We want to do a fold-up camera quadcopter for beginners, something that lives in a jacket pocket and films a holiday. Two online retail chains will sell it under their own labels, about 100,000 a year. They reopen the price every season and charge returns back to us, so it has to be a cheap product that doesn't come back. A customer should be able to change a broken propeller at home with a small screwdriver.

Folded, it goes into a case the chains already stock, with a pocket of 140 x 105 x 60 mm. Keep it under 250 g ready to fly, because the rules get harder above that. It should hover for 20 minutes on a charge and lift at least twice its own weight, so a gust doesn't take it away. Nothing may fold up in the air. People will drop it the last bit, so reckon with 5 N on a single landing point. The front camera has to look anywhere from level to straight down, worked from the phone, and the picture mustn't shake from the rotors. It also has to hold its place indoors, where there's no satellite signal. The battery comes out by hand without tools and charges from an ordinary USB-C lead. Dry weather only.

We have our own moulding hall, toolroom and assembly lines. Around us are the usual suppliers: die casters, turned parts, rubber, electronics assembly, presswork, springs and fasteners, extrusions, foam and packaging, plus the hobby-motor and battery trade.

# The design

## What 20 minutes and 250 g leave

I budget 190 g. Two 1.6 Ah lithium polymer cells weigh 60 g and four small brushless motors about 31 g, which leaves roughly 100 g for everything else. In series the cells hold 7.4 V × 1.6 Ah = 11.8 Wh. At 30 W in a hover that is 23.7 minutes to empty, or 20 with 15% kept back.

Each rotor hovers at 0.5 N. Four of them carry 204 g, so there are 14 g in hand if the shells come out heavy. The other load cases are 1.2 N on a rotor in a gust and 5 N on a front leg in a hard landing.

## Getting four rotors into the case

The rotors are 115 mm across, with fore and aft centres 131 mm apart, so the discs clear each other by 16 mm.

| Choice | Option | Result |
|---|---|---|
| Arms | Rigid | 203 mm over the motor pods; the case has 105 |
| | Folding, all at one height | Front and rear beams lie side by side: at least 114 mm |
| | **Folding, at two heights** | About 93 mm |
| Blades | Rigid two-blade propeller | Laid along a folded front arm, it makes the aircraft 170 mm long; the case has 140 |
| | **Each blade on its own pivot** | Both lie back along the arm: about 125 mm |
| Cells | One cell, same energy | 8 A in a hover |
| | **Two in series** | 4 A, so thin arm wires will do |
| Camera | Fixed to the hull | All rotor vibration reaches the picture |
| | Motor-stabilised on two axes | More motors and control than a cheap product carries |
| | **One tilt servo, soft mount** | About 30% of the vibration passes |

The front hinges sit at z 32.9 mm and the rear ones at 11.5 mm. Front arms swing back 114° and rear arms forward 116°. The rear hinges lean 1.7°, which lowers their rotors as they come forward. They then pass under the open front beams with about 1 mm to spare; upright, the blade screws would hit. The rear arms must fold first, because the front legs sweep through the place where they stand open.

## Hinges that stay open

Each arm's eye turns on a 5 mm post of the hull. Inside it, a keyed washer with two cam teeth is pressed into valleys by a spring. The spring is squeezed 1.43 mm at about 19 N/mm, which gives 27 N. The teeth rise 1.1 mm in 30° (0.524 rad), so the cam resists 27 × 1.1 / 0.524 = 57 N mm before friction. The rotor shafts are parallel to the hinges, so thrust doesn't turn the arm; the motor's reaction does, by at most 10 N mm. The valleys lie 5° past each stop, so at both ends the arm is pressed on its stop.

Thrust also tries to tip the eye off its 10 mm shim. The front arm is the worse one: 27 × 5 / (73.5 + 5) = 1.7 N, against 1.2 N in a gust.

A 5 N landing does tip it. The eye rises 0.1 mm and meets the flange of the hinge cap, which puts about 55 N on the cap's screw, spring included. Beyond the wire notch, the root is a channel 10.4 × 6.4 mm with 1.2 mm walls. The leg's tip is 80 mm from the hinge and the notch ends at 10, so it sees 5 × 70 = 350 N mm, or about 16 MPa, which PC-ABS carries easily, as it yields at about 50. The notched section beside the eye needs a test.

## Rotors

The 1503 motors drive directly, with no gears or brushes to wear. Hovering needs 4.5 mN m at 8,000 rpm against 6 rated. The peak is 10 mN m at 12,000 rpm for 1.1 N of thrust. At 2,700 rpm/V that torque takes 2.8 A, and the motor is rated for 3.

Every blade turns on a shoulder screw that seats on the motor bell and leaves 0.2 mm of play, so tightening it can't clamp the blade. Clockwise blades carry a dot and their pods a notch; the others carry a dash. A customer can match them by these marks.

## A camera the rotors don't shake

The head hangs between two drums on a plate carried by four hollow silicone balls of 0.4 N/mm each. With 10 g on 1.6 N/mm it swings at about 64 Hz, against 133 Hz from hovering rotors. It has at least 1.1 mm of room to sway, and pegs in the top cover keep the plate from lifting off.

A 1.7 g servo inside the head turns it through 90° at 40°/s. With the head's weight 5 mm off the axis it needs 0.5 mN m; the servo gives 5 steadily. A second camera looks down through the belly, so that the aircraft can hold its place indoors.

## The battery is the tail

The pack slides out rearward on two rails, and its hood closes the body. A 1.8 mm thick tongue under the pack catches a sill in the belly cover by 1 mm and frees at about 5 N of thumb force. The cells have 2.8 mm over them to swell into, with 2 mm of soft foam in it. A tenth on both is 1.7 mm, which leaves 1.1 mm and presses the foam to a little over half. In 1.8 mm it would be crushed nearly flat, with 0.1 mm left, and a lithium cell pressed against the lid can catch fire. The room is won downward: the belly's floor lies 2 mm above the ground, between its feet, so the folded height doesn't grow. Before release the pack must be tested with swollen cells.

## Pieces and how they are made

At 100,000 a year, moulds and press tools suit nearly everything made to our own drawings.

| Pieces | Material | Process | What it asks of the shape |
|---|---|---|---|
| Hull, covers, battery case, camera shells and plate, button | ABS | Injection moulding | Walls mostly 1.2 mm, draft on the pull; slides for the nose intakes and the latch gap |
| Arms, closing strips, camera drums | PC-ABS, for knocks | Injection moulding | Arms are channels open below, with strips that close the beams |
| Detent washers, hinge caps | Acetal, for sliding | Injection moulding | Gate mark kept off the running faces |
| Blades | PA6-GF30 | Injection moulding | About 0.8 mm thick at the tip, so that it fills |
| Lamp lenses; camera window | PC; acrylic | Injection moulding | Flat, simple parting |
| Intake and vent meshes | Aluminium 5052 | Stamping | 0.3 mm sheet, at least 0.4 mm between holes |
| Hinge springs | Spring steel | Coiling | Closed ends |
| Blade screws | C10C steel, nickel plated | Cold heading, thread rolling | Cross recess |
| Flight board | FR4, four layers | Etching, assembly | One long board on the deck |
| Pads | Foam | Die cutting | Self-adhesive |

Bought: motors, servo, both cameras, video module, cells with their protection and USB-C module, damper balls, PTFE shims, lamps, power switch, connectors and standard screws.

## Wires past moving joints

Three motor wires and a lamp pair run inside each arm, wrap round the eye for slack, and end in one plug on the board. Partitions keep the rear wires out of the battery's way. The camera's leads leave through the hollow right journal, on the tilt axis. Air enters at the nose and leaves through the waist vents, past a board that sheds about 1.5 W.

## Assembly and service

Arms, camera, board and battery are built as units. The hull takes its vent meshes and battery bumpers, then the hinges; the rear plugs go up through the deck before the board is fitted. Then come the board, dampers, camera plate, camera, top cover, belly cover, blades and battery. One size of tapping screw, 1.7 × 5, serves 32 places. The video leads have loops, so the belly cover comes away with them plugged in.

## Check against the brief

- **Case 140 × 105 × 60 mm:** met, about 125 × 93 × 53 mm. Nothing latches the blades when folded; the user lays them in.
- **Under 250 g:** met on the 190 g estimate; weigh the first shots.
- **20 minutes:** not shown. With 15% kept back, 30 W gives 20.1 minutes, which is no margin on an estimated power. Measure it in a hover; above 30 W the aircraft needs larger cells or less weight.
- **Twice its weight:** met on paper, 4.4 N against 1.9 N; thrust to be tested.
- **No folding in flight:** not proven yet. 57 N mm against the motor's 10 leaves 47, or 0.6 N at a front motor, for drag in a gust and the arm's own inertia. Both must be worked out; if they come to more, the cam must be steeper.
- **5 N landing:** to be tested at the wire notch and the cap screw.
- **Camera level to straight down:** met, 90°. Working it from the phone is open: the WiFi module is aboard, but the app and firmware must be settled.
- **Steady picture:** to be tested. The mount filters vibration but doesn't level the horizon.
- **Holding place indoors:** to be tested; it needs light and a patterned floor.
- **Battery by hand, USB-C:** met, but the pack must come out to charge.
- **Blade change at home:** partly met. It takes one cross-recess screw each, but the thread must be locked again, so every spare blade must be packed with a freshly coated screw; that pack isn't in the model yet. The old screw mustn't go back in.
- **Dry weather only:** met; the vents are open, so rain would get in.
- **100,000 a year, cheap:** the processes suit the volume; not costed. Parts, moulds and assembly must be priced before we quote. Whether few come back hangs on the landing, knock and folding tests.

The weakest spot is a rear arm's open stop, only about 8 mm from its hinge. A 10 N knock on the pod puts 10 × 69 / 8 = 86 N on that edge. Two 1.4 mm ribs back it, and it needs a knock test. The hinge spring is also worked hard, at about 950 MPa on the cam's crest (8 × 44 × 6.2 / (π × 0.9³)), or nearly 1,160 with the coil's curvature, so the wire's grade must be chosen for that and folding life must be tested.

design.py (build123d, millimetres) builds the pieces and their assembly, and ends with product, the parts list, where each made piece names the folder of its shop programs. Its other words: bodies: what moves as one, the first standing still; joins: how the copies of a body hold; joints: a tree, each at 0 in the pose drawn; stops: copies that meet at the end of a range; followers: pushed along until they touch; springs: their two ends; cables: drawn only; order: each copy with the way it comes from, and how far; show: about six seconds of the product at work; limbs: a latch, tab or flap that bends as part of its piece; yearly: how many are made in a year; spec: the ratings, loads, sizes and flows of such a product; drives: what moves each axis; balances: it walks, flies, swims or balances. Part 1 of 3:

FILE: design.py
"""Folding brushless camera quadcopter. The nose points to -y, +x is the aircraft's left."""
import math
from functools import cache
from types import SimpleNamespace

from build123d import *


# ---- Shells
WALL, DRAFT, GAP = 1.2, 1.0, 0.15
BELLY_Z, BELLY_SEAM = 2.0, 10.3  # belly floor
DECK_LOW, DECK_TOP, NOSE_LOW, COVER_SEAM, CREST_Z = 31.0, 32.2, 33.0, 39.8, 47.4
STEP_Y, POCKET_Y, BULKHEAD_Y, WAIST_Y, TAIL_Y, HOOD_Z = -44.0, -43.2, -42.8, -11.0, 35.6, 28.5
NOSE_CORNER, CHEEK_CORNER, COVER_EDGE = (16.3, -67.6), (28.3, -54.2), 0.8
COVER_PLAN = [(0, -68.6, 120), (*NOSE_CORNER, 3), (*CHEEK_CORNER, 3), (30.6, -18.5, 2), (19.8, -7.3, 6), (18.5, TAIL_Y, 0)]
NOSE_RIM = [(-74, 43.8), (-60, NOSE_LOW, 4)]  # lower edge of the nose: y, z
# Roof: y, height of the crest, half width and height of the crease, slope of the side facet
ROOF = [(-72, 42.9, 16.2, 42.5, 11), (-55, 45.5, 16.6, 45.0, 13), (-32, 47.2, 17.0, 46.5, 17), (-8, CREST_Z, 16.6, 46.6, 22), (18, 46.2, 15.5, 45.5, 32), (47, 43.2, 13.8, 42.6, 38)]
INTAKE = [(17.6, 41.3, 0.9), (17.6, 39.2, 0.9), (23.4, 35.2, 3), (26.8, 35.4, 1.6), (26.8, 41.0, 2)]  # x, z
INTAKE_END, INTAKE_SLANT, DUCT_WALL = (17.6, -59), 31, 1.0  # where the mesh crosses the intake's inner wall
VENT_Y, VENT_LENGTH, VENT_Z, VENT_MESH_X, VENT_LEDGE = 26.5, 10.5, (38.7, 41.3), 18.3, 0.6
# Meshes of punched sheet: outline, and the middles of the holes
MESH_T, MESH_PITCH, NOSE_HOLE, VENT_HOLE = 0.3, 1.35, 0.9, 0.8
NOSE_MESH = [(-0.9, 2.0, 0.4), (-0.9, -1.2, 0.4), (6.2, -5.1, 1), (10.7, -5.1, 0.4), (10.7, 2.0, 0.4)]
NOSE_HOLES = [(9.5 - MESH_PITCH * i, 0.6 - MESH_PITCH * j) for j, count in enumerate((7, 7, 5, 3)) for i in range(count)]
VENT_MESH = (10.2, 2.6, 0.3)  # length, height, corner
VENT_HOLES = [(MESH_PITCH * i, z) for i in range(-3, 4) for z in (-0.6, 0.6)]
CHEST_X, WAIST_PLAN, WAIST_DRAFT = 22.3, [(21.0, -18), (19.3, 38)], 1.75
UPPER_ROOM = [(18.9, -14), (17.4, TAIL_Y - WALL, 1)]  # over the deck
SPONSON_LOW = [(17, 3.5), (31.5, 20.2, 3), (31.5, 36, 4), (18.6, 44.6, 1)]
SPONSON_HIGH, SPONSON_HIGH_Z = [(17, 11.5), (29.8, 23.5, 3), (30.1, 33, 4), (18.4, 43.7, 1)], 33.5
SPONSON_TOP, SPONSON_POCKET_Z = [(17, 33.4), (20.3, 28.3, 5), (34, 25.9)], 18.5  # x, z
STOP_RIB_T, STOP_RIB_LOW, WELL_CLEAR = 1.4, 13, (3.3, 1.3)  # ribs behind a rear arm's open stop; they pass beside and over the belly screw's well
BAY_X, PARTITION_T, PARTITION_Y, RAIL_X, LEAD_IN = 15.6, 1.35, 3, 12.6, 0.8  # the battery's tunnel, walled off from the rear arms' wires
PAN_HIGH, PAN_LOW = [(19.4, -41.4, 3), (18.2, 44.4, 1.5)], [(14.2, -34, 3), (14.2, 40.5, 1.5)]  # belly
FOOT_AT = (7.5, 33)

# ---- Screws: 1.7 x 5 tapping screws in all bosses but the video module's
SCREW_D, SCREW_L, PILOT, CLEAR, HEAD_ROOM, BOSS_D = 1.7, 5.0, 1.3, 2.0, 3.7, 3.6
COVER_SCREWS = [(24.3, -47.8, NOSE_LOW), (13, 30.5, 33.2)]  # x, y, z under the head
BELLY_SCREWS = [(17.2, -37.4, 23.4), (20.6, 36.2, 18.4)]

# ---- Arms and hinges; an arm lies along x, with z = 0 under its root
ROOT_H, BEAM_LOW, EYE_D, EDGE = 6.4, -3.4, 11.4, 0.5
FRONT = SimpleNamespace(hinge=(24, -29.7, 32.9), lean=0, heading=-27, fold=114, length=73.5, offset=3.4, width=10.4, top=8.4, rim=7.6, step=19.2, stops=(-0.06, -0.06), flipped=False)
REAR = SimpleNamespace(hinge=(26, 26.2, 11.5), lean=1.7, heading=30.5, fold=116, length=69, offset=4, width=8.6, top=7.8, rim=6.8, step=16, stops=(0.14, 0.28), flipped=True)
# In the roots
FRONT.spine, FRONT.gusset = [(2, -3.6), (6.6, -3.8), (6.6, -7.7), (8.4, -7.7), (8.4, -3.9), (24, -4.6), (24, -2.6), (2, -1.6)], [(4, -2.2), (15, -2.8), (15, 1.1), (8, 1.1), (4, 2.6)]
REAR.spine, REAR.gusset = [(2, -2.6), (21, -2.2), (21, -0.3), (10, -0.3), (2, 2)], [(1, -2), (7, -2), (14, -6), (14, -7.5), (7, -7.5), (1, -4.9)]
STEP_SLANT, KNEE_X, POD_R, BUMPER_X, BUMPER_DROP = 19, 6.5, 9.8, 12.9, 3.7
POD_NOTCH = (-11, 1.0, 0.8)  # angle from the arm's line, width, depth
LAMP_WINDOW, LAMP_DROP, LENS_T = (5.4, 2.6), 2.8, 0.9
STRIP_T, STRIP_START, STRIP_SEAT, WIRE_NOTCH = 1.2, 8.5, -1.6, 2.6
LEG_TOP, LEG_TIP = (4.2, 9.6, 3.2), (4.2, 6.6, 2.4)  # place beyond the motor, width, corner
LEG_SCREW, LEG_PROP = (6.8, 73), -3.4  # from the motor's axis: radius and angle, and x
# Cam detent, greased, from the seat on the hull
SHIM_T, SHIM_D, POST_D, POST_H, SPIGOT_D, SPIGOT_H, POST_DRAFT = 0.3, 10, 5.0, 5.2, 3.2, 0.6, 2
EYE_BORE, EYE_FLOOR, EYE_TOP, EYE_RING, WASHER_D, WASHER_FLAT, WASHER_T = 8.9, 2.2, 6.1, 11.6, 8.6, 3.9, 0.9
TEETH, TOOTH_H, TOOTH_TIP, RAMP = (90, 270), 1.1, 4, 30  # a flank rises TOOTH_H in RAMP degrees of turn: a slope of 30 degrees at its middle
KEYS, KEY_W, KEYWAY_R = (54, 126, 234, 306), 1.0, 1.8
LEAD = 5  # the valleys lie so many degrees past each stop, so the teeth stay on the flanks, press the arm on its stop, and bring it back from 25 degrees
WASHER_Z = EYE_FLOOR + TOOTH_H * LEAD / RAMP
CAP_SKIRT_Z, CAP_FLANGE_Z, CAP_SCREW_Z, CAP_TOP, CAP_SPRING_Z, CAP_END = 4.6, 6.2, 6.8, 7.0, 8.55, 9.35
CAP_D, CAP_FLANGE, CAP_HUB, CAP_WELL, CAP_SOCKET = 8.8, 10.6, 5.1, 3.5, 9.0
SPRING_D, SPRING_WIRE, SPRING_COILS, SPRING_FREE = 7.1, 0.9, 1.5, 6.7
SPRING_FITTED = CAP_SPRING_Z - WASHER_Z - WASHER_T

# ---- Motor 1503, z = 0 on top of the bell
BELL_D, BELL_H, BELL_CAP, MOTOR_H, MOTOR_SUNK, BASE_D, BASE_T = 18, 7.2, 2.5, 10, 2.5, 16.4, 1.7
STATOR_D, STATOR_H, STATOR_Z, SLOTS, POLES, AIR_GAP, RING_T, TUBE_D = 15, 3, -6.7, 9, 12, 0.15, 0.45, 5.2
SHAFT_D, BEARING_D, BEARING_H, BEARING_Z = 1.5, 4, 2, (-4.7, -9.1)  # ball bearing 681X
MOTOR_SCREWS = [(5 * math.cos(math.radians(a)), 5 * math.sin(math.radians(a))) for a in (0, 120, 240)]  # M1.6
WIRE_HOLE_X, THREAD_RELIEF = -6.0, 0.5

# ---- Blades, about their pivot; rows: span, leading edge y and z, trailing edge y and z, thickness
PIVOT_R, HUB_D, HUB_H, SHOULDER_D, SHOULDER_L, BLADE_HEAD, BLADE_THREAD = 5, 6.4, 4.6, 2.8, 3.8, (4.5, 0.9), (2, 2.5, 0.4)
BLADE = [(1.7, 2.0, 3.2, -2.0, 2.0, 1.7), (5, 3.5, 3.7, -3.5, 1.6, 1.45), (10, 5.5, 4.1, -6.0, 0.6, 1.2), (17, 6.3, 3.9, -8.0, -1.0, 1.05), (25, 6.2, 3.2, -8.5, -1.5, 1.0),
         (34, 5.7, 2.3, -7.6, -1.4, 0.95), (43, 4.8, 1.1, -5.7, -1.2, 0.9), (49, 3.9, 0.3, -3.9, -1.2, 0.85), (52.5, 3.1, -0.2, -2.8, -1.3, 0.8)]
CAMBER, BLADE_SWING, BLADE_PLAY, TRAILING_EDGE, TRAILING_TAPER = 0.035, 126, 0.2, 0.2, 0.9
BLADE_LEAST = 0.8  # between the round nose and the trailing edge's taper, so that the melt fills it
FOIL = [(0, 0, 0), (0.025, 0.7, 0), (0.1, 1, 0.5), (0.3, 1, 1), (0.6, 1, 0.6)]  # shares of the chord, of the least thickness, and of the rest of the thickness
MARK_AT, MARK_D, MARK_DASH, MARK_DEPTH = 6.2, 1.0, 1.8, 0.3  # a dot on clockwise blades, whose pods have a notch in the rim; a dash on the others

# ---- Camera, about the tilt axis
TILT_AT, TILT = (0, -56.2, 16.8), 90
HEAD_FRONT = [(0, 24.6, 20, 3.8), (5, 24.2, 18.6, 3.6), (8.8, 22.8, 16.2, 3.3), (11.3, 21, 13.8, 3)]  # depth, width, height, corner
HEAD_BACK = [(0, 24.6, 20, 3.8), (4.5, 24.4, 18.8, 3.6), (8.8, 24.2, 14.0, 3), (11, 24, 7.4, 2.2)]
FRONT_ROOM = [(-0.01, 22.2, 17.6, 2.6), (4.7, 21.8, 16.2, 2.4), (7.2, 21, 14.6, 2.2), (9, 20, 12.9, 2)]
BACK_ROOM = [(-0.01, 22.2, 17.6, 2.6), (4.2, 22, 16.4, 2.4), (8, 21.8, 12.2, 1.8), (10, 21.6, 6.8, 0.6)]
WINDOW, GATE_ROOM, LENS_D, JOURNAL_D = (18.6, 11.4, 2.2, 1.1), 0.5, 6.6, 6
HEAD_SCREWS, HEAD_SCREW_Y = [(7.2, 6.2), (-7.2, -6.2)], 1.2  # x, z
DRUM_X, DRUM_D, DRUM_W, DRUM_CAP, YOKE_X, YOKE_SCREW = 12.5, 17, 4.5, (10, 20.4), 19.5, (16, 8.9)
DRUM_WELL = (-1.8, 6.1, 2.6, 16.2)  # y, z, diameter, x of its floor
YOKE_ARM = [(1.5, -3.6), (11, -1.2, 2), (11, 22), (4.2, 22), (4.2, 9.2, 2), (-3.2, 3.0)]  # y, z
JOURNAL_PLAY, JOURNAL_END = 0.15, 8.4  # the right journal reaches 3.9 into the head
# Four hollow balls of 0.4 N/mm straddle the 10 g that hang on them: 60 Hz, against the rotors' 130 Hz
PLATE_Z, DAMPERS, DAMPER_D, DAMPER_NECK, DAMPER_LIP, DAMPER_WALL = TILT_AT[2] + YOKE_ARM[2][1], [(8, -57.5), (8, -47.8)], 7, 3, 4.6, 0.5
PLATE_RIB, SWAY, PLATE_STOPS = (1.1, 2.2), 1.2, [(3, -58.5), (3, -48.5)]  # SWAY: room round all that hangs on the dampers
SERVO, SERVO_X, SERVO_NOSE, SPLINE_D, SPLINE_FLAT, SPLINE_PRESS = (16, 13.5, 6.2), 9.6, 3.6, 3, 1.1, 0.08

# ---- Battery
PACK_X, PACK_Y, PACK_Z, PACK_WALL, PACK_TRAVEL, PACK_NOSE = 15.4, (-29.5, 44.4), (8.8, 30.8), 1.1, 76, (1.5, 2.6)  # the nose's chamfer: across, along
CELL, CELL_Y, TAPE = (28, 63, 8.4), 11.4, 0.1
CELL_Z = [PACK_Z[0] + PACK_WALL + TAPE + k * (CELL[2] + TAPE) for k in (0, 1)]
SWELL_PAD = (24, 56, 2, 2)  # soft foam in the 2.8 mm over the cells: they swell by a tenth, 1.7 mm, and leave it 1.1
# The latch hangs under the closed floor, and frees at about 5 N on its tab
LATCH_W, LATCH_ROOT, LATCH_Y, LATCH_END, LATCH_Z, LATCH_T, LATCH_FRAME = 14, 22.8, 39.8, 46.4, 5.0, 1.8, (8.2, 9.5)
BARB, LATCH_PLAY, SILL_Z, LATCH_SWING = 1.3, 0.2, 4.7, 5
BUMPER, BUMPER_AT = (4, 4, 1.5, 0.5), (10, PACK_Y[0] - 1, 26)  # foam, squeezed by a third: it holds the barb against the sill
GUARD_Y, GUARD, SOCKET, SOCKET_Z, BLADE_PITCH = -23, (27.4, 1.0), (10, 5), 26, 5

# ---- Boards
BOARD_X, BOARD_Y, BOARD_Z, BOARD_T = 15, (-40, 28), 35.2, 1.0
BOARD_SCREWS = [(11.8, -36.6), (7.5, 25)]
BUTTON_Y, BUTTON_D, BUTTON_FLANGE, BUTTON_TRAVEL, SWITCH = -8, 4.6, (3.2, -2.85), 0.25, (4.2, 3.2, 1.6, 2.5)
BUTTON_FLOAT = 0.45  # over the flange, so that the cover doesn't hold the switch pressed
PLUG, PLUG_Y, PLUG_PLAY, PLUG_SLOT = (11, 4.2), -32.9, 0.1, 6.6
SERVO_SOCKET, VIDEO_SOCKET, ANTENNA_AT = (-4.6, -37.2), (3.4, -37.2), (13.2, -13.2)
ARM_SOCKET_X, ARM_SOCKET_PITCH, FRONT.socket, REAR.socket = 11.7, 1.2, -22, 15  # Molex Pico-EZmate, five ways
BARO_AT, FOAM = (-7, -8), (6, 6, 4, 1)
VIDEO, VIDEO_Y, VIDEO_Z, VIDEO_SCREWS = (22, 38, 0.8), -11, 6.2, [(8.4, -16.4), (-8.4, 16.4)]
FLOW_Y, FLOW, ANTENNA_HOLE, DECK_HOLE, WIRE_SLOT = 15, (8, 3.2), 0.8, (0, -39.6, 17, 3), (17.65, 8, 1.4, 14)
ARM_PLUG_HOLE = (16.85, -2, 3, 9)  # a rear arm's plug passes the deck here, ahead of the partition, and its wires slide back along the slot


# ---- Outlines and simple bodies

def belt(circles):
    """A closed line, counter-clockwise, round circles (x, y, radius); a negative radius is a hollow."""
    spans, edges = [], []
    for (x0, y0, r0), (x1, y1, r1) in zip(circles, circles[1:] + circles[:1]):
        way = math.atan2(y1 - y0, x1 - x0) - math.acos(max(-1, min(1, (r0 - r1) / math.hypot(x1 - x0, y1 - y0))))
        out = Vector(math.cos(way), math.sin(way))
        spans.append((Vector(x0, y0) + out * r0, Vector(x1, y1) + out * r1, Vector(-out.Y, out.X)))
    for (_, arrive, heading), (leave, end, _) in zip(spans[-1:] + spans, spans):
        if (leave - arrive).length > 1e-6:
            edges.append(Edge.make_tangent_arc(arrive, heading, leave))
        edges.append(Edge.make_line(leave, end))
    return Wire(edges)


def outline(corners, inset=0.0):
    """A polygon through corners (x, y) or (x, y, radius), moved inward by inset."""
    if sum(a[0] * b[1] - b[0] * a[1] for a, b in zip(corners, corners[1:] + corners[:1])) < 0:
        corners = corners[::-1]
    circles = []
    for before, here, after in zip(corners[-1:] + corners, corners, corners[1:] + corners[:1]):
        a, b = (Vector(here[:2]) - Vector(before[:2])).normalized(), (Vector(after[:2]) - Vector(here[:2])).normalized()
        radius = math.copysign(here[2], a.cross(b).Z) if len(here) > 2 else 0
        radius = radius and math.copysign(max(abs(radius) - inset * math.copysign(1, radius), 0.2), radius)
        centre = Vector(here[:2]) + Vector(-a.Y - b.Y, a.X + b.X) * ((inset + radius) / (1 + a.dot(b)))
        circles.append((centre.X, centre.Y, radius))
    return belt(circles)


def both(half):
    """A whole outline from its half at +x."""
    return list(half) + [(-c[0], *c[1:]) for c in half[::-1] if c[0]]


def oblong(x, y, width, length, radius=0):
    return [(x + i * width / 2, y + j * length / 2, radius) for i, j in ((1, -1), (1, 1), (-1, 1), (-1, -1))]


def rise(height, degrees):
    return abs(height) * math.tan(math.radians(degrees))


def skin(sections, plane=Plane.XY, ruled=True):
    """A solid through (height, closed line) pairs."""
    return Solid.make_loft([line.moved(plane.location * Pos(0, 0, z)) for z, line in sections], ruled)


def prism(corners, z0, z1, draft=DRAFT, inset=0.0, plane=Plane.XY):
    """An outline drawn from z0 to z1, narrowing toward z1 by the draft."""
    if not draft:
        return Solid.extrude(Face(outline(corners, inset)).moved(plane.location * Pos(0, 0, z0)), plane.z_dir * (z1 - z0))
    return skin([(z0, outline(corners, inset)), (z1, outline(corners, inset + rise(z1 - z0, draft)))], plane)


def across(corners, x=60):
    """A side profile (y, z) drawn through from -x to x."""
    return prism(corners, -x, x, 0, plane=Plane.YZ)


def along(corners, y0, y1, draft=0):
    """A front profile (x, z) drawn from y0 to y1."""
    return prism(corners, -y0, -y1, draft, plane=Plane.XZ)


def peg(x, y, d, z0, z1, draft=0.5, plane=Plane.XY):
    """A round boss or core pin that has the diameter d at its tip z1."""
    at = Plane(plane.from_local_coords((x, y, z0)), plane.x_dir, plane.z_dir * math.copysign(1, z1 - z0))
    return Solid.make_cone(d / 2 + rise(z1 - z0, draft), d / 2, abs(z1 - z0), at) if draft else Solid.make_cylinder(d / 2, abs(z1 - z0), at)


def block(x0, x1, y0, y1, z0, z1):
    return Solid.make_box(x1 - x0, y1 - y0, z1 - z0, Plane((x0, y0, z0)))


def pair(*solids):
    """Each solid and its image on the other side."""
    return [s for solid in solids for s in (solid, solid.mirror(Plane.YZ))]


def sides(points):
    return [(s * p[0], *p[1:]) for p in points for s in (1, -1)]


def turned(profile):
    """A body of revolution about z from its half section (radius, z)."""
    with BuildPart() as part:
        with BuildSketch(Plane.XZ):
            add(Face(outline(profile)))
        revolve(axis=Axis.Z)
    return part.part


def arm_place(arm, side=1, fold=0):
    """Where an arm lies on the left (1) or right (-1) side, folded by so many degrees."""
    heading = arm.heading + (-fold if arm.flipped else fold)
    return Pos(side * arm.hinge[0], *arm.hinge[1:]) * Rot(arm.lean, 0, 0) * Rot(0, 0, 90 - side * (90 - heading))


def seat_place(arm):
    """The hinge's seat, seen from the arm: under a front eye, over a rear eye."""
    return Pos(0, 0, ROOT_H + SHIM_T) * Rot(180, 0, 0) if arm.flipped else Pos(0, 0, -SHIM_T)


def cap_top(arm):
    """The middle of the outer face of a left hinge cap's flange."""
    return (arm_place(arm) * seat_place(arm) * Pos(0, 0, CAP_TOP)).position


# ---- Top cover

@cache
def roof(drop=0.0):
    """All that lies under the crowned roof and its two side facets."""
    sections = []
    for y, crest, x, z, slope in ROOF:
        edge = z - rise(34 - x, slope)
        corners = [Vector(*p) for p in ((-x, y, z), (-34, y, edge), (-34, y, 20), (34, y, 20), (34, y, edge), (x, y, z))]
        crown = Edge.make_three_point_arc(corners[-1], (0, y, crest), corners[0])
        sections.append(Wire([crown, *(Edge.make_line(a, b) for a, b in zip(corners, corners[1:]))]))
    return Solid.make_loft(sections).moved(Pos(0, 0, -drop))


def cover_walls(inset=0.0):
    return prism(both(COVER_PLAN), COVER_SEAM - 10, COVER_SEAM + 10, inset=inset - rise(10, DRAFT))


def under_cover(lift=0.0):
    """All that lies under the cover's rim: it rises at the nose, and steps up at the arm pockets."""
    rim = [*NOSE_RIM, (-54, NOSE_LOW, 20), (POCKET_Y - 0.55, DECK_LOW), (POCKET_Y, COVER_SEAM), (90, COVER_SEAM), (90, 0), (-120, 0), (-120, NOSE_RIM[0][1])]
    return across(rim, 90).moved(Pos(0, 0, lift))


def mesh_place(side=1):
    """On the rear end of an intake: x runs outward along the mesh, y up, and z through it."""
    run = Vector(side, rise(1, INTAKE_SLANT)).normalized()
    out = Vector(side * run.Y, -abs(run.X), rise(1, DRAFT))
    return Plane((side * INTAKE_END[0], INTAKE_END[1], COVER_SEAM), run, out * side).location


def before_mesh():
    return block(-20, 30, -20, 20, 0, 30).moved(mesh_place())


def intakes():
    """The two ducts that lead in from the nose's corner facets."""
    return pair(along(INTAKE, -70, -52, 0.6) & before_mesh())


def vents(z0, z1, length=VENT_LENGTH):
    return pair(prism(oblong(19, VENT_Y, 5, length), z0, z1, 3))


def vent_place(side=1):
    """On the ledge in a vent, along the waist's wall; z points outward."""
    run = Vector(side * (WAIST_PLAN[1][0] - WAIST_PLAN[0][0]), WAIST_PLAN[1][1] - WAIST_PLAN[0][1]).normalized()
    return Plane((side * VENT_MESH_X, VENT_Y, sum(VENT_Z) / 2), run, (side * run.Y, -side * run.X, 0)).location


def punched(corners, holes, d):
    with BuildPart() as mesh:
        with BuildSketch():
            add(Face(outline(corners)))
            with Locations(*holes):
                Circle(d / 2, mode=Mode.SUBTRACT)
        extrude(amount=MESH_T)
    return mesh.part


def make_vent_mesh():
    return punched(oblong(0, 0, *VENT_MESH), VENT_HOLES, VENT_HOLE)


def make_nose_mesh():
    return punched(NOSE_MESH, NOSE_HOLES, NOSE_HOLE)


@cache
def make_top_cover():
    with BuildPart() as fittings:
        for x, y, z in COVER_SCREWS:
            add(pair(peg(x, y, BOSS_D, 49, z + WALL)))
        x, y, z = COVER_SCREWS[0]
        add(pair(prism(oblong(x + 2.6, y, 2.6, 1.0), 49, z + 2.5, 0.5)))
        for y in (2, 13):  # tongues that set the cover on the hull's walls
            add(pair(prism(oblong(17.6 - y * 0.03, y, 1.3, 5), 49, COVER_SEAM - 1.6, 0.5), prism(oblong(18.3 - y * 0.03, y, 1.2, 5), 49, COVER_SEAM, 0.5)))
        add([peg(x, y, 2, 49, PLATE_Z + WALL + 1) for x, y in sides(PLATE_STOPS)])  # they keep the camera's plate on its dampers
        add(peg(0, BUTTON_Y, 7.2, 49, CREST_Z + BUTTON_FLANGE[1] + BUTTON_FLOAT, 1))
        x, y, z = cap_top(FRONT)  # sockets that hold the free ends of the front hinges
        add(pair(peg(x, y, CAP_SOCKET + 2, 49, z + 0.25)))
        add(pair(peg(x, y, CAP_SOCKET - 0.1, z, 49)), mode=Mode.SUBTRACT)
        (x0, _, _), (_, z0, _), (x1, z1, _) = INTAKE[:3]  # the intakes' walls
        duct = [(x0 - DUCT_WALL - 0.15, 49), (x0 - DUCT_WALL, z0 - DUCT_WALL / 2, 1.5), (x1 - 0.3, z1 - DUCT_WALL + 0.1, 3), (31, z1 - DUCT_WALL + 0.3), (31, 49)]
        add(pair(along(duct, -70, -52) & before_mesh()))
        add(cover_walls(WALL / 2) & roof(WALL / 2), mode=Mode.INTERSECT)
    with BuildPart() as cover:
        add(cover_walls() & roof())
        fillet([e for e in cover.edges() if e.bounding_box().min.Z > COVER_SEAM and e.center().Y < TAIL_Y - 1], COVER_EDGE)
        add(cover_walls(WALL) & roof(WALL + 0.05), mode=Mode.SUBTRACT)
        add(under_cover(), mode=Mode.SUBTRACT)
        add(fittings.part)
        x, y, z = cap_top(FRONT)  # the roof is thinner over the hinges' caps
        add(pair(peg(x, y, CAP_SOCKET - 0.3, z, 49) & roof(WALL - 0.2)), mode=Mode.SUBTRACT)
        for x, y, z in COVER_SCREWS:
            add(pair(peg(x, y, PILOT - 0.1, z, min(z + 9.5, 41.2))), mode=Mode.SUBTRACT)
        add(intakes(), mode=Mode.SUBTRACT)
        add(vents(COVER_SEAM - 0.5, VENT_Z[1]), mode=Mode.SUBTRACT)
        add(peg(0, BUTTON_Y, BUTTON_D + 0.3, CREST_Z - 3, CREST_Z + 1), mode=Mode.SUBTRACT)
        add(prism(oblong(0, BUTTON_Y - 2.2, 1.2, 1.6), CREST_Z - 3, CREST_Z + 1, 0.5), mode=Mode.SUBTRACT)
    return cover.part


def make_power_button():
    foot, (rim, flange) = BOARD_Z + BOARD_T + SWITCH[3] - CREST_Z, BUTTON_FLANGE
    with BuildPart() as button:
        add(turned([(0, 0), (BUTTON_D / 2 - 0.03, 0), (BUTTON_D / 2, flange), (rim, flange), (rim, flange - 1), (1.75, flange - 1), (1.65, foot), (0.65, foot), (0.55, -1.1), (0, -1.1)]))
        with BuildSketch(Plane.XY.offset(flange)):  # key
            with Locations((0, -2.4)):
                Rectangle(0.95, 0.8)
        extrude(amount=-flange)
        with BuildSketch():  # the groove that the fingertip feels
            with Locations((0, -0.7)):
                SlotOverall(2.4, 0.5, rotation=90)
        extrude(amount=-0.25, mode=Mode.SUBTRACT)
    return button.part


# ---- Hull

def chest(inset=0.0, draft=DRAFT):
    """The wide front of the hull, from the deck down."""
    walls = prism(both([(CHEST_X, BULKHEAD_Y, 1.2), (CHEST_X, 0)]), DECK_LOW, BELLY_SEAM - bool(inset), draft, inset)
    return walls & before_waist(inset)


def before_waist(inset=0.0):
    return across([(-120, 0), (WAIST_Y + rise(DECK_TOP, 3) - inset, 0), (WAIST_Y - inset, DECK_TOP), (WAIST_Y - inset, 60), (-120, 60)], 90)


def waist(inset=0.0, top=COVER_SEAM):
    return prism(both(WAIST_PLAN), BELLY_SEAM - bool(inset), top, WAIST_DRAFT, inset)


def sponsons(inset=0.0):
    """The two housings of the rear hinges."""
    walls = skin([(BELLY_SEAM - 0.01 * bool(inset), outline(both(SPONSON_LOW), inset)), (SPONSON_HIGH_Z, outline(both(SPONSON_HIGH), inset))])
    top = [(x, z - inset) for x, z, *_ in SPONSON_TOP[1:]] if inset else SPONSON_TOP
    return walls & along(both([(34, 0), *top[::-1]]), -10, 60)


def swept_by(arm, z0, z1):
    """What the root of a left arm sweeps, between the two faces that stop it."""
    hand, draft = (-1, 2) if arm.flipped else (1, -DRAFT)
    outer, inner = -arm.offset - arm.width / 2, arm.width / 2 - arm.offset
    opened = prism([(-30, hand * outer), (40, hand * outer), (40, hand * 40), (-30, hand * 40)], z0, z1, draft, -arm.stops[0])
    folded = prism([(-30, hand * inner), (40, hand * inner), (40, -hand * 40), (-30, -hand * 40)], z0, z1, draft, -arm.stops[1])
    return opened.moved(arm_place(arm)) & folded.moved(arm_place(arm, fold=arm.fold))


def hinge_post():
    with BuildPart() as post:
        add(peg(0, 0, POST_D - 2 * rise(POST_H, POST_DRAFT), -0.6, POST_H, POST_DRAFT))
        keyway = prism(oblong(KEYWAY_R + 1, 0, 2, KEY_W + 0.1), EYE_FLOOR - 0.2, POST_H + 1, -POST_DRAFT)
        add([keyway.moved(Rot(0, 0, angle)) for angle in KEYS], mode=Mode.SUBTRACT)
        add(peg(0, 0, SPIGOT_D, POST_H, POST_H + SPIGOT_H, POST_DRAFT))
    return post.part


def hinge_pilot():
    return peg(0, 0, PILOT - 0.2, POST_H + SPIGOT_H, 0.3, POST_DRAFT)


def floor_line(lift):
    """The side view of the nose's floor and the deck: their underside, lifted."""
    nose = [(y + lift / 3, z + lift, *r) for y, z, *r in NOSE_RIM]
    return [(-120, nose[0][1]), *nose, (STEP_Y + lift - 0.04, NOSE_LOW + lift), (STEP_Y + lift, DECK_LOW + lift)]


def under_floor(lift):
    return across([*floor_line(lift), (0, DECK_LOW + lift), (0, 0), (-120, 0)], 90)


def hood_step():
    return prism(oblong(0, TAIL_Y + 9.9, 46, 20), COVER_SEAM + 1, HOOD_Z - 0.2, 0.6)


def bay_mouth():
    """The battery's way in, which flares at the tail and under the deck's edge."""
    flare = both([(BAY_X - 0.01, 30), (BAY_X - 0.01, PACK_Y[1] - 2.4), (BAY_X + LEAD_IN, PACK_Y[1]), (BAY_X + LEAD_IN, 50)])
    ramp = across([(TAIL_Y - 2, DECK_LOW - 0.1), (TAIL_Y + 0.5, DECK_LOW - 0.1), (TAIL_Y + 0.5, DECK_LOW + LEAD_IN)], BAY_X - 0.1)
    return prism(flare, DECK_LOW, BELLY_SEAM - 1, -0.5).fuse(ramp)


def hull_vents():
    """The vents' lower part, with a ledge that the mesh is glued on."""
    outside = [block(-20, 20, -20, 20, 0, 5).moved(vent_place(side)) for side in (1, -1)]
    return [vent & half for vent, half in zip(vents(COVER_SEAM + 0.5, VENT_Z[0]), outside)] + vents(COVER_SEAM + 0.5, VENT_Z[0] + VENT_LEDGE / 2, length=VENT_LENGTH - 2 * VENT_LEDGE)


@cache
def make_hull():
    front_seat, rear_seat = (arm_place(arm) * seat_place(arm) for arm in (FRONT, REAR))
    with BuildPart() as shelf:  # the nose's floor and the ledges under the front arms
        add(prism(both(COVER_PLAN), DECK_LOW - 1, 42, 0, WALL + GAP) & block(-40, 40, -65.5, POCKET_Y + 1, 0, 50))
        add(prism(both(COVER_PLAN), DECK_LOW, 42, DRAFT, -0.15) & block(-40, 40, POCKET_Y + GAP, WAIST_Y, 0, 50))
        add(under_floor(WALL), mode=Mode.INTERSECT)
        add(under_floor(0), mode=Mode.SUBTRACT)
    with BuildPart() as pocket:  # walls, stops and ribs of a front pocket
        add(prism([(16.2, -37.6), (16.2, -28), (17.4, -28), (17.4, -35), (31, -41), (31, POCKET_Y + 0.2), (25.5, POCKET_Y + 0.2)], DECK_LOW + 0.5, COVER_SEAM - 0.2, 0.5))
        add(prism([(19.2, WAIST_Y + 1), (19.2, -15.6), (25, -15.6), (25, -14.2), (20.2, -14.2), (20.2, WAIST_Y + 1)], DECK_LOW + 0.5, COVER_SEAM - 0.2, 0.5))
        add(cover_walls(), mode=Mode.INTERSECT)
        add(swept_by(FRONT, -1, 8) & block(19, 40, -50, 0, DECK_TOP, 50), mode=Mode.SUBTRACT)
        for angle in (-55, 105):
            add(prism(oblong(5.5, 0, 9, 0.9), -0.8, 0, 0).moved(front_seat * Rot(0, 0, angle)))
        add(peg(0, 0, SHIM_D + 0.4, -0.8, 0, 0).moved(front_seat))
        add(hinge_post().moved(front_seat))
    with BuildPart() as hanger:  # the rear post and its ribs
        x, y, z = rear_seat.position
        add(peg(x, y, SHIM_D - 0.5, 28, z - 1))
        add(peg(x, y, SHIM_D - 2.6, z - 2, 28), mode=Mode.SUBTRACT)
        add(peg(x, y, POST_D + 0.2, 28, z - 1))
        add([prism(oblong(0, 0, 8.6, 1.0), 28, z - 1, 0.5).moved(Pos(x, y) * Rot(0, 0, angle)) for angle in (0, 90)])
        add(block(-9, 9, -9, 9, 0, 5).moved(rear_seat), mode=Mode.SUBTRACT)
        x, y, z = BELLY_SCREWS[1]
        add(peg(x, y, BOSS_D, 28, z + 1.1))
        add(sponsons(0.1), mode=Mode.INTERSECT)
        add(hinge_post().moved(rear_seat))
    with BuildPart() as braces:  # they back the open stop of a rear arm, and tie it to the hanger and the screw boss
        post_x, post_y, _ = REAR.hinge
        x, y, z = BELLY_SCREWS[1]
        beside, over = WELL_CLEAR
        wall, half = SPONSON_LOW[2][0], STOP_RIB_T / 2
        for start, low in ((x + BOSS_D / 3, z + over), (x + beside, STOP_RIB_LOW)):
            add(prism([(start, y - half), (wall, y - half), (wall, y + half), (start, y + half)], 28, low, 0.5))
        start = post_y + SHIM_D / 2 - 1
        add(prism([(post_x - half, start), (post_x + half, start), (post_x + half, y), (post_x - half, y)], 28, SPONSON_POCKET_Z, 0.5))
        add(sponsons(WALL / 2), mode=Mode.INTERSECT)
    with BuildPart() as tunnel:
        outer = BAY_X + PARTITION_T
        add(prism([(BAY_X, PARTITION_Y), (outer, PARTITION_Y), (outer, 46), (BAY_X, 46)], DECK_LOW + 0.3, BELLY_SEAM, 0.5))
        for y, x in ((-20, 21.4), (-8, 20.1)):  # guides, which lead the pack's nose on to the plug
            guide = PACK_X + GAP
            add(prism([(guide, y - 1), (x, y - 1), (x, y + 0.6), (guide + 1, y + 0.6), (guide, y - 0.2)], DECK_LOW + 0.3, 20, 0.5))
        add(waist(WALL / 2).fuse(chest(WALL / 2), sponsons(WALL / 2)), mode=Mode.INTERSECT)
    with BuildPart() as dock:  # the pocket that takes the plug's loads, and the seats of the bumpers
        add(prism(oblong(0, PLUG_Y, PLUG[0] + 2.4, PLUG[1] + 2.4), DECK_LOW + 0.3, SOCKET_Z - SOCKET[1] / 2, 0.5))
        x, y, z = BUMPER_AT
        end = x + BUMPER[0] / 2 + 0.5
        add(pair(prism([(6, y), (end, y), (end, y - 3.6), (end - 1.1, y - 3.6), (end - 1.1, y - 1.1), (6, y - 1.1)], DECK_LOW + 0.3, SOCKET_Z - SOCKET[1] / 2, 0.5, -0.05)))
    with BuildPart() as hull:
        add(waist().cut(before_waist(0.5)))
        add([chest(), sponsons(), shelf.part])
        add([chest(WALL + 0.4, -0.5), waist(WALL, DECK_LOW), sponsons(WALL)], mode=Mode.SUBTRACT)
        add(prism(both(UPPER_ROOM), COVER_SEAM + 0.5, DECK_TOP, 0.5), mode=Mode.SUBTRACT)
        # the battery's way in, and the step for its hood
        add([*pair(tunnel.part, braces.part), dock.part])
        add([bay_mouth(), hood_step()], mode=Mode.SUBTRACT)
        add(pair(swept_by(REAR, -3, 8) & block(21, 40, 0, 50, 0, SPONSON_POCKET_Z)), mode=Mode.SUBTRACT)
        add(hull_vents(), mode=Mode.SUBTRACT)
        add(pair(pocket.part, hanger.part))
        # bosses and holes
        x, y, z = BELLY_SCREWS[0]
        add(pair(peg(x, y, BOSS_D, DECK_LOW + 0.3, z + 1.1)))
        for x, y, z in BELLY_SCREWS:
            add(pair(peg(x, y, PILOT - 0.05, z, z + 7.6)), mode=Mode.SUBTRACT)
        for x, y in BOARD_SCREWS:
            add(pair(peg(x, y, BOSS_D, DECK_TOP - 0.3, BOARD_Z)))
            add(pair(peg(x, y, PILOT, BOARD_Z + 1, DECK_LOW - 1, 0)), mode=Mode.SUBTRACT)
        add(peg(0, BUTTON_Y, 2, DECK_TOP - 0.3, BOARD_Z))
        x, y, z = COVER_SCREWS[1]
        add(pair(peg(x, y, HEAD_ROOM + 2, DECK_TOP - 0.3, z + WALL, 1)))
        add(pair(peg(x, y, HEAD_ROOM, DECK_LOW - 1, z, 1)), mode=Mode.SUBTRACT)
        for x, y, z in COVER_SCREWS:
            add(pair(peg(x, y, CLEAR, z - 1, z + 2, 0)), mode=Mode.SUBTRACT)
        x, y, _ = rear_seat.position
        add(pair(hinge_pilot().moved(front_seat), hinge_pilot().moved(rear_seat), peg(x, y, 1.0, 17.5, 25.4, 0)), mode=Mode.SUBTRACT)
        add(deck_openings(), mode=Mode.SUBTRACT)
    return hull.part


def deck_openings():
    """Ways for the camera's arms, the dampers, the battery plug, and the wires with their plugs."""
    (rear, _), (front, _) = YOKE_ARM[2:4]
    arm = oblong((DRUM_X + YOKE_X) / 2, TILT_AT[1] + (front + rear) / 2, YOKE_X - DRUM_X + 2 * SWAY, rear - front + 2 * SWAY - 0.2, 0.6)
    nose = [prism(arm, NOSE_LOW - 1, NOSE_LOW + 2, 0), *(peg(x, y, DAMPER_NECK, NOSE_LOW - 1, NOSE_LOW + 2, 0) for x, y in DAMPERS)]
    deck = [prism(oblong(*hole, 0.4), DECK_LOW - 0.01, DECK_TOP + 0.5, 0) for hole in (*sides([WIRE_SLOT, ARM_PLUG_HOLE]), DECK_HOLE)]
    return pair(*nose) + deck + plug_way()


def plug_way():
    """The plug is lowered into its pocket with the board, and its blades pass down a slot."""
    low = SOCKET_Z - SOCKET[1] / 2
    return [prism(oblong(0, PLUG_Y, PLUG[0] + 2 * PLUG_PLAY, PLUG[1] + 2 * PLUG_PLAY), low, DECK_TOP + 0.5, -0.5), prism(oblong(0, PLUG_Y + 5, PLUG_SLOT, 7), low, DECK_TOP + 0.5, -3)]


# ---- Belly cover

def pan(inset=0.0):
    top = BELLY_SEAM - WALL + inset
    return skin([(BELLY_Z + inset, outline(both(PAN_LOW), inset * 0.5)), (top + 0.02, outline(both(PAN_HIGH), inset * 0.5))])


def belly_mouth():
    """The rails' level with a ramp at its edge, and the notch that the latch passes through."""
    rails = PACK_Z[0] - 0.1
    ramp = across([(37, rails), (PACK_Y[1] - 1.4, rails), (PACK_Y[1] + 2, rails - LEAD_IN), (PACK_Y[1] + 2, 12), (37, 12)], BAY_X + LEAD_IN)
    return [ramp, prism(oblong(0, 44, 2 * LATCH_FRAME[1] + 0.8, 12), SILL_Z, 12, -5)]


@cache
def make_belly_cover():
    chest_x, chest_y = CHEST_X - rise(DECK_LOW - BELLY_SEAM, DRAFT), BULKHEAD_Y + rise(DECK_LOW - BELLY_SEAM, DRAFT)
    rim = [(chest_x, chest_y, 0.8), (chest_x, -9.9), (20.8, -9.9), (20.25, 7.3), *SPONSON_LOW[1:]]
    with BuildPart() as belly:
        add(prism(both(rim), BELLY_SEAM, BELLY_SEAM - WALL, 2))
        add(pan())
        add(pair(prism(oblong(*FOOT_AT, 5, 9, 2.2), BELLY_Z + 0.5, 0, 10)))
        add(pan(WALL), mode=Mode.SUBTRACT)
        add(pair(prism(oblong(*FOOT_AT, 2.6, 6.6, 1), BELLY_Z + WALL + 0.2, WALL, 10)), mode=Mode.SUBTRACT)
        with BuildPart(mode=Mode.PRIVATE) as ribs:  # rails of the battery, and the catch of its latch
            add(pair(prism(oblong(RAIL_X, 8, 1.1, 72), BELLY_Z, PACK_Z[0] - 0.1, 0.5)))
            add(prism(oblong(0, LATCH_Y + LATCH_PLAY + 1, LATCH_W + 2, 2), BELLY_Z, SILL_Z, 0))
            add(pan(WALL / 2).fuse(block(-30, 30, -50, 50, BELLY_SEAM - WALL / 2, 40)), mode=Mode.INTERSECT)
        add(ribs.part)
        for x, y, z in BELLY_SCREWS:
            add(pair(peg(x, y, HEAD_ROOM + 1.9, BELLY_Z, z + 1.1, 0.6) & pan(0.3).fuse(block(-30, 30, -50, 50, BELLY_SEAM - WALL + 0.2, 40))))
            add(pair(peg(x, y, HEAD_ROOM, 0, z, 0.6), peg(x, y, CLEAR, z - 1, z + 2, 0)), mode=Mode.SUBTRACT)
        add(belly_mouth(), mode=Mode.SUBTRACT)
        add(pair(prism(oblong(20.1, -17, 1.0, 6), BELLY_SEAM - 0.5, BELLY_SEAM + 1.5, 0)))  # tongues that set it in the hull
        tongues = prism(both(SPONSON_LOW), BELLY_SEAM - 0.2, BELLY_SEAM + 1, 10, WALL + 0.1).cut(prism(both(SPONSON_LOW), 0, 20, 0, WALL + 2))
        add(pair(tongues & block(22, 25.4, 0, 20, 0, 20), tongues & block(24.6, 28, 34, 50, 0, 20)))  # they pass the rear hinges' side load to the hull
        x, y, z = cap_top(REAR)  # sockets that hold the free ends of the rear hinges
        add(pair(peg(x, y, CAP_SOCKET + 1.8, BELLY_SEAM - 0.3, BELLY_SEAM + 0.5, 2), prism(oblong(0, 7.5, 0.9, 5.4), BELLY_SEAM - 0.3, BELLY_SEAM + 0.5, 0).moved(Pos(x, y) * Rot(0, 0, -20))))
        add(pair(peg(x, y, CAP_SOCKET, BELLY_SEAM + 1, 0, 0)), mode=Mode.SUBTRACT)
        for x, y in VIDEO_SCREWS:
            add(peg(x, VIDEO_Y + y, 3.2, BELLY_Z + 0.6, VIDEO_Z))
            add(peg(x, VIDEO_Y + y, 1.1, VIDEO_Z + 1, BELLY_Z + 0.6, 0), mode=Mode.SUBTRACT)
        add(prism(oblong(0, FLOW_Y, FLOW[0] + 2.2, FLOW[0] + 2.2, 1), BELLY_Z + 0.6, BELLY_Z + 2.8, 0))
        add(prism(oblong(0, FLOW_Y, FLOW[0] + 0.2, FLOW[0] + 0.2), BELLY_Z + 4, BELLY_Z + WALL, 0), mode=Mode.SUBTRACT)
        add(peg(0, FLOW_Y, 4.8, BELLY_Z - 0.1, BELLY_Z + WALL + 0.1, 20), mode=Mode.SUBTRACT)
        with BuildSketch(Plane.XY.offset(BELLY_Z)):  # vents under the video module
            with Locations((0, VIDEO_Y)), GridLocations(11, 4, 2, 7):
                SlotOverall(8, 1.4)
        extrude(amount=WALL, mode=Mode.SUBTRACT)
    return belly.part


# ---- Arms

def pod_circles(arm, bumper):
    """The outline from the beam round the motor pod and back."""
    x, y, half, blend = arm.length, -arm.offset, arm.width / 2, 3
    back = x - math.sqrt((POD_R + blend + 0.002) ** 2 - (half + blend) ** 2)
    pod = [(x, y, POD_R)]
    nose = [(x + BUMPER_X - 4, y - 3.2, 4), (x + BUMPER_X - 4, y + 3.2, 4), *pod] if bumper else []
    return [(back, y - half - blend, -blend), *pod, *nose, (back, y + half + blend, -blend)]


def arm_body(arm, z0, z1, inset=0.0, bumper=True):
    outer, inner = -arm.offset - arm.width / 2, arm.width / 2 - arm.offset
    circles = [(0, 0, EYE_D / 2 + 0.05), (KNEE_X + 1.2, outer + 6, 6), *pod_circles(arm, bumper), (9.5, inner + 5, -5)]
    return skin([(z, belt([(x, y, r - inset - (z - BEAM_LOW) * rise(1, DRAFT)) for x, y, r in circles])) for z in (z0, z1)])


def arm_step(arm, start, run, z0, z1, far):
    """Cuts the beam down to the root's height: a ramp from z0 to z1 that lies aslant across the arm."""
    ramp = along([(-30, z0), (0, z0), (run, z1), (run, far), (-30, far)], -25, 25)
    return ramp.moved(Pos(start, -arm.offset - arm.width / 2) * Rot(0, 0, -STEP_SLANT))


def under_root(arm):
    return arm_step(arm, arm.step - 0.3, 3.4, 0, BEAM_LOW - 0.3, -30)


def strip_screws(arm):
    return [(x, -arm.offset) for x in (arm.step + STRIP_START + 5, arm.length - 19)]


def leg_screws(arm):
    """On both sides of a front leg, from the beam's middle line; x points away from the motor."""
    return [] if arm.flipped else [Pos(arm.length, 0) * Rot(0, 0, way * LEG_SCREW[1]) * Pos(LEG_SCREW[0], 0) for way in (1, -1)]


def lamp_place(arm):
    """In the bumper's face, with z pointing outward."""
    z = arm.rim - BUMPER_DROP - LAMP_DROP
    return Plane((arm.length + BUMPER_X - rise(z - BEAM_LOW, DRAFT), -arm.offset, z), (0, 1, 0), (1, 0, rise(1, DRAFT))).location


def tooth():
    """A tooth of the cam, hanging from z = 0: its flanks are helical, so that they lie flat on the valley's."""
    fan = lambda half: outline([tuple(Vector(r, 0).rotate(Axis.Z, way * half))[:2] for r, way in ((1, -1), (7, -1), (7, 1), (1, 1))])
    return skin([(TOOTH_H * (share - 1), fan(TOOTH_TIP / 2 + RAMP * share)) for share in (0, 0.6, 1.2)], ruled=False)


def flange_room(arm):
    """The eye's end lies lower under the cap's flange."""
    return peg(0, 0, EYE_RING, 9, EYE_TOP, 10).moved(seat_place(arm))


def arm_room(arm, wall=WALL):
    """The channel that the wires lie in."""
    x, y, seat = arm.length, -arm.offset, arm.rim - MOTOR_SUNK
    with BuildPart() as room:
        add(arm_body(arm, BEAM_LOW - 1, arm.top - wall, wall))
        add(arm_step(arm, arm.step - 1.8 + wall / 2, 2, ROOT_H - wall, arm.top - wall + 0.2, 20), mode=Mode.SUBTRACT)
        add(block(x + 3, x + 20, y - 12, y + 12, arm.rim - BUMPER_DROP - wall, 12).cut(peg(x, y, 14, -5, 13, 0)), mode=Mode.SUBTRACT)
        add(peg(x, y, BASE_D + 0.2 + 2 * wall, 12, seat - wall, 1), mode=Mode.SUBTRACT)
        add([peg(x, y, 2 * POD_R + wall, 12, arm.rim - wall, 45), peg(0, 0, EYE_RING + 1.5 * wall - 0.6, 9, -6)], mode=Mode.SUBTRACT)
    return room.part


def wire_way(arm):
    """The notch that the wires leave by, on the side of the eye that the body covers."""
    plan = [(6, -2), (6, -10), (-2.5, -10), (-2.5, -2)] if arm.flipped else [(2, -2), (9.6, -2), (9, 2), (5, 8), (2, 8)]
    return prism(plan, -1, WIRE_NOTCH, 1).cut(peg(0, 0, EYE_RING - 0.3, 9, -6))

@cache
def arm_shape(front):
    """The arm that folds counter-clockwise: front left, or rear right."""
    arm = FRONT if front else REAR
    x, y, seat, bumper = arm.length, -arm.offset, arm.rim - MOTOR_SUNK, arm.rim - BUMPER_DROP
    with BuildPart() as part:
        add(arm_body(arm, BEAM_LOW, bumper))
        add(arm_body(arm, bumper, arm.top, bumper=False))
        fillet(part.faces().sort_by(Axis.Z)[-1].edges(), EDGE)
        add([arm_step(arm, arm.step - 1.8, 2, ROOT_H, arm.top + 0.2, 20), under_root(arm)], mode=Mode.SUBTRACT)
        add(peg(x, y, 2 * POD_R - 0.1, arm.top + 0.5, arm.rim, 45), mode=Mode.SUBTRACT)
        add(peg(x, y, BASE_D + 0.2, arm.top, seat, 1), mode=Mode.SUBTRACT)
        add([arm_room(arm), wire_way(arm)], mode=Mode.SUBTRACT)
        # a spine in the root, which backs the wall at the stop, and a gusset over the wires' notch
        add(prism(arm.spine, arm.top - 0.5, 0, 0.5).cut(arm_step(arm, arm.step - 1.5, 2, ROOT_H - 0.5, arm.top, 20)))
        add(prism(arm.gusset, ROOT_H - 0.5, WIRE_NOTCH, 0.5))
        # ribs and bosses for the strip, holes of the motor
        add([peg(x + BUMPER_X - 2.5, y + way * 4.9, 1.6, bumper - 0.5, BEAM_LOW + STRIP_T) for way in (1, -1)])
        props = [(x + LEG_PROP, y)] if front else [(x, y + way * (POD_R - 1.6)) for way in (1, -1)]
        add([peg(*at, 1.6, seat - 0.5, BEAM_LOW + STRIP_T) for at in props])
        for at in leg_screws(arm):
            boss = belt([(0, 0, BOSS_D / 2 + 0.05), (1.6, -0.95, 0.9), (1.6, 0.95, 0.9)])
            add(Solid.extrude_taper(Face(boss), (0, 0, BEAM_LOW + STRIP_T - seat + 0.5), 0.5).moved(Pos(0, y, seat - 0.5) * at))
            add(peg(0, 0, PILOT - 0.05, BEAM_LOW, seat - WALL - 0.6).moved(Pos(0, y) * at), mode=Mode.SUBTRACT)
        for at in strip_screws(arm):
            add(peg(*at, BOSS_D - 0.3, arm.top - 0.5, STRIP_SEAT + STRIP_T))
            add(peg(*at, PILOT - 0.05, STRIP_SEAT, arm.top - WALL - 0.2), mode=Mode.SUBTRACT)
        with BuildSketch(Plane((x, y, seat))):
            Circle(2.4)
            with Locations(*MOTOR_SCREWS):
                Circle(0.95)
            with Locations((WIRE_HOLE_X, 0)):
                SlotOverall(4.4, 2.6, rotation=90)
        extrude(amount=-WALL, mode=Mode.SUBTRACT)
        add(prism(oblong(0, 0, *LAMP_WINDOW, 0.5), 0.5, -WALL - 0.1, 0).moved(lamp_place(arm)), mode=Mode.SUBTRACT)
        # the eye, with the cam's valleys in its floor
        add([peg(0, 0, EYE_BORE, 9, EYE_FLOOR).moved(seat_place(arm)), peg(0, 0, POST_D + GAP, -1, EYE_FLOOR + 1, 0).moved(seat_place(arm)), flange_room(arm)], mode=Mode.SUBTRACT)
        valley = tooth() & peg(0, 0, EYE_BORE - 0.05, -2, 2, 0)
        for turn in (LEAD, -arm.fold - LEAD):
            add([valley.moved(Rot(0, 0, angle + turn) * seat_place(arm) * Pos(0, 0, EYE_FLOOR)) for angle in TEETH], mode=Mode.SUBTRACT)
    return part.part


def notched(arm):
    """An arm for a clockwise rotor has a notch in its pod's rim."""
    angle, width, depth = POD_NOTCH
    with BuildPart() as part:
        add(arm_shape(arm is FRONT))
        with BuildSketch(Pos(arm.length, -arm.offset, arm.rim - depth) * Rot(0, 0, angle)), Locations((POD_R - 0.5, 0)):
            Rectangle(3, width)
        extrude(amount=2, mode=Mode.SUBTRACT)
    return part.part


def other_hand(shape):
    with BuildPart() as part:
        add(shape)
        mirror(about=Plane.XZ, mode=Mode.REPLACE)
    return part.part


def make_front_left_arm():
    return notched(FRONT)


def make_front_right_arm():
    return other_hand(arm_shape(True))


def make_rear_left_arm():
    return other_hand(arm_shape(False))


def make_rear_right_arm():
    return notched(REAR)


def leg(inset=0.0):
    (x0, w0, r0), (x1, w1, r1), floor = LEG_TOP, LEG_TIP, -FRONT.hinge[2]
    x = FRONT.length
    return skin([(BEAM_LOW + (STRIP_T + 0.1 if inset else 0.1), outline(oblong(x + x0, 0, w0, w0, r0), inset)), (floor + inset, outline(oblong(x + x1, 0, w1, w1, r1), inset))])


def strip_shape(arm):
    """Closes an arm from below; one strip serves both sides."""
    with BuildPart() as strip:
        add(arm_body(arm, BEAM_LOW, BEAM_LOW + STRIP_T, WALL + 0.1).moved(Pos(0, arm.offset)))
        add(block(arm.step + STRIP_START, 99, -20, 20, -9, 0), mode=Mode.INTERSECT)
        for x, _ in strip_screws(arm):
            add(peg(x, 0, HEAD_ROOM + 1.9, BEAM_LOW + 0.5, STRIP_SEAT + STRIP_T, 1))
            add([peg(x, 0, HEAD_ROOM - 0.1, BEAM_LOW - 1, STRIP_SEAT, 1), peg(x, 0, CLEAR, BEAM_LOW, 1, 0)], mode=Mode.SUBTRACT)
        if arm is FRONT:
            with BuildPart():
                add(leg())
                fillet(faces().sort_by(Axis.Z)[0].edges(), 1)
            add([leg(WALL), *(peg(0, 0, CLEAR, BEAM_LOW, 0, 0).moved(at) for at in leg_screws(arm))], mode=Mode.SUBTRACT)
    return strip.part


def make_front_strip_with_leg():
    return strip_shape(FRONT)


def make_rear_strip():
    return strip_shape(REAR)


def make_lamp_lens():
    with BuildPart() as lens:
        with BuildSketch(Plane.XY.offset(-WALL)):
            RectangleRounded(LAMP_WINDOW[0] - 0.2, LAMP_WINDOW[1] - 0.2, 0.5)
        extrude(amount=WALL - 0.4)
        with BuildSketch(Plane.XY.offset(-WALL)):  # flange
            with Locations((0, -0.3)):
                RectangleRounded(LAMP_WINDOW[0] + 0.8, LAMP_WINDOW[1] + 0.8, 0.3)
        extrude(amount=-LENS_T)
    return lens.part


def make_lamp():
    with BuildPart() as lamp:
        Box(3.5, 2.8, 1.9, align=(Align.CENTER, Align.CENTER, Align.MAX))
    return lamp.part


# ---- Hinge detent

def make_hinge_shim():
    return turned([(2.6, 0), (SHIM_D / 2, 0), (SHIM_D / 2, SHIM_T), (2.6, SHIM_T)])


def make_detent_washer():
    with BuildPart() as washer:
        Cylinder(EYE_BORE, WASHER_T, align=(Align.CENTER, Align.CENTER, Align.MIN))
        add([tooth().moved(Rot(0, 0, angle)) for angle in TEETH])
        with BuildSketch(Plane.XY.offset(-2)):
            Circle(WASHER_D / 2)
            Circle(POST_D / 2 + 0.08, mode=Mode.SUBTRACT)
            with Locations((WASHER_FLAT + 1, 0)):  # keeps the gate's mark off the eye's bore
                Rectangle(2, 6, mode=Mode.SUBTRACT)
        extrude(amount=4, mode=Mode.INTERSECT)
        with BuildSketch():  # keys
            with Locations(*(Rot(0, 0, angle) * Pos(KEYWAY_R + 0.6, 0) for angle in KEYS)):
                Rectangle(1.0, KEY_W)
        extrude(amount=WASHER_T)
    return washer.part


def make_hinge_spring():
    return turned([(SPRING_D / 2 - SPRING_WIRE, 0), (SPRING_D / 2, 0), (SPRING_D / 2, SPRING_FITTED), (SPRING_D / 2 - SPRING_WIRE, SPRING_FITTED)])


def make_hinge_cap():
    """A cup over the spring: its skirt is the eye's second journal, and its end stands in the top cover or in the belly cover."""
    socket, r, bore, hub, flange = POST_H + SPIGOT_H + 0.1, CAP_D / 2, SPRING_D / 2 + 0.05, CAP_HUB / 2, CAP_FLANGE / 2
    return turned([(CLEAR / 2, socket), (SPIGOT_D / 2 + 0.06, socket), (SPIGOT_D / 2 + 0.1, POST_H), (hub - 0.03, POST_H), (hub, CAP_SPRING_Z), (bore, CAP_SPRING_Z), (bore + 0.04, CAP_SKIRT_Z),
                   (r - 0.2, CAP_SKIRT_Z), (r, CAP_SKIRT_Z + 0.3), (r, CAP_FLANGE_Z), (flange, CAP_FLANGE_Z), (flange, CAP_TOP), (r, CAP_TOP),
                   (r, CAP_END - 0.3), (r - 0.3, CAP_END), (CAP_WELL / 2, CAP_END), (CAP_WELL / 2 - 0.03, CAP_SCREW_Z), (CLEAR / 2, CAP_SCREW_Z)])


# ---- Motor: a bought outrunner

def make_motor_bell():
    r, hub = BELL_D / 2, BEARING_Z[0] + BEARING_H  # the hub bears on the upper bearing's inner ring
    with BuildPart() as bell:
        add(turned([(SHAFT_D / 2, 0), (r - 0.4, 0), (r, -0.4), (r, -1), (r - RING_T, -1), (r - RING_T, -BELL_CAP), (1.15, -BELL_CAP), (1.15, hub), (SHAFT_D / 2, hub)]))
        with BuildSketch() as windows:
            Circle(r - 1.3)
            Rectangle(BELL_D, 4.2, mode=Mode.SUBTRACT)
            Rectangle(1.4, BELL_D, mode=Mode.SUBTRACT)
            fillet(windows.vertices(), 0.9)
            with Locations((PIVOT_R, 0), (-PIVOT_R, 0)):
                Circle(BLADE_THREAD[0] / 2)
        extrude(amount=-BELL_CAP, mode=Mode.SUBTRACT)
        with Locations((PIVOT_R, 0), (-PIVOT_R, 0)):  # room for the run-out of a blade screw's thread
            Hole(BLADE_THREAD[0] / 2 + 0.05, THREAD_RELIEF)
    return bell.part


def make_motor_steel_ring():
    return turned([(BELL_D / 2 - RING_T, -1), (BELL_D / 2, -1), (BELL_D / 2, -BELL_H), (BELL_D / 2 - RING_T, -BELL_H)])


def make_motor_rotor_magnets():
    bore = STATOR_D / 2 + AIR_GAP
    with BuildPart() as magnets:
        with BuildSketch(Plane.XY.offset(STATOR_Z - 0.3)):
            Circle(BELL_D / 2 - RING_T)
            Circle(bore, mode=Mode.SUBTRACT)
            with PolarLocations(bore, POLES):
                Rectangle(1.4, 0.6, mode=Mode.SUBTRACT)
        extrude(amount=STATOR_H + 0.6)
    return magnets.part


def make_motor_shaft():
    r, groove = SHAFT_D / 2, BEARING_Z[1] - 0.25
    return turned([(0, 0), (r - 0.15, 0), (r, -0.15), (r, groove), (0.55, groove), (0.55, groove - 0.3), (r, groove - 0.3), (r, groove - 0.8), (0, groove - 0.8)])


def make_motor_washer():
    return turned([(SHAFT_D / 2, BEARING_Z[1]), (1.15, BEARING_Z[1]), (1.15, BEARING_Z[1] - 0.25), (SHAFT_D / 2, BEARING_Z[1] - 0.25)])


def make_motor_clip():
    with BuildPart() as clip:
        with BuildSketch(Plane.XY.offset(BEARING_Z[1] - 0.25)):
            Circle(1.5)
            Circle(0.55, mode=Mode.SUBTRACT)
            with Locations((1, 0)):
                Rectangle(2, 0.9, mode=Mode.SUBTRACT)
        extrude(amount=-0.3)
    return clip.part


def make_motor_bearing_inner():
    return turned([(SHAFT_D / 2, 0), (1.15, 0), (1.15, BEARING_H), (SHAFT_D / 2, BEARING_H)])


def make_motor_bearing_outer():
    return turned([(1.2, 0.1), (1.6, 0.1), (1.6, 0), (BEARING_D / 2, 0), (BEARING_D / 2, BEARING_H), (1.6, BEARING_H), (1.6, BEARING_H - 0.1), (1.2, BEARING_H - 0.1)])
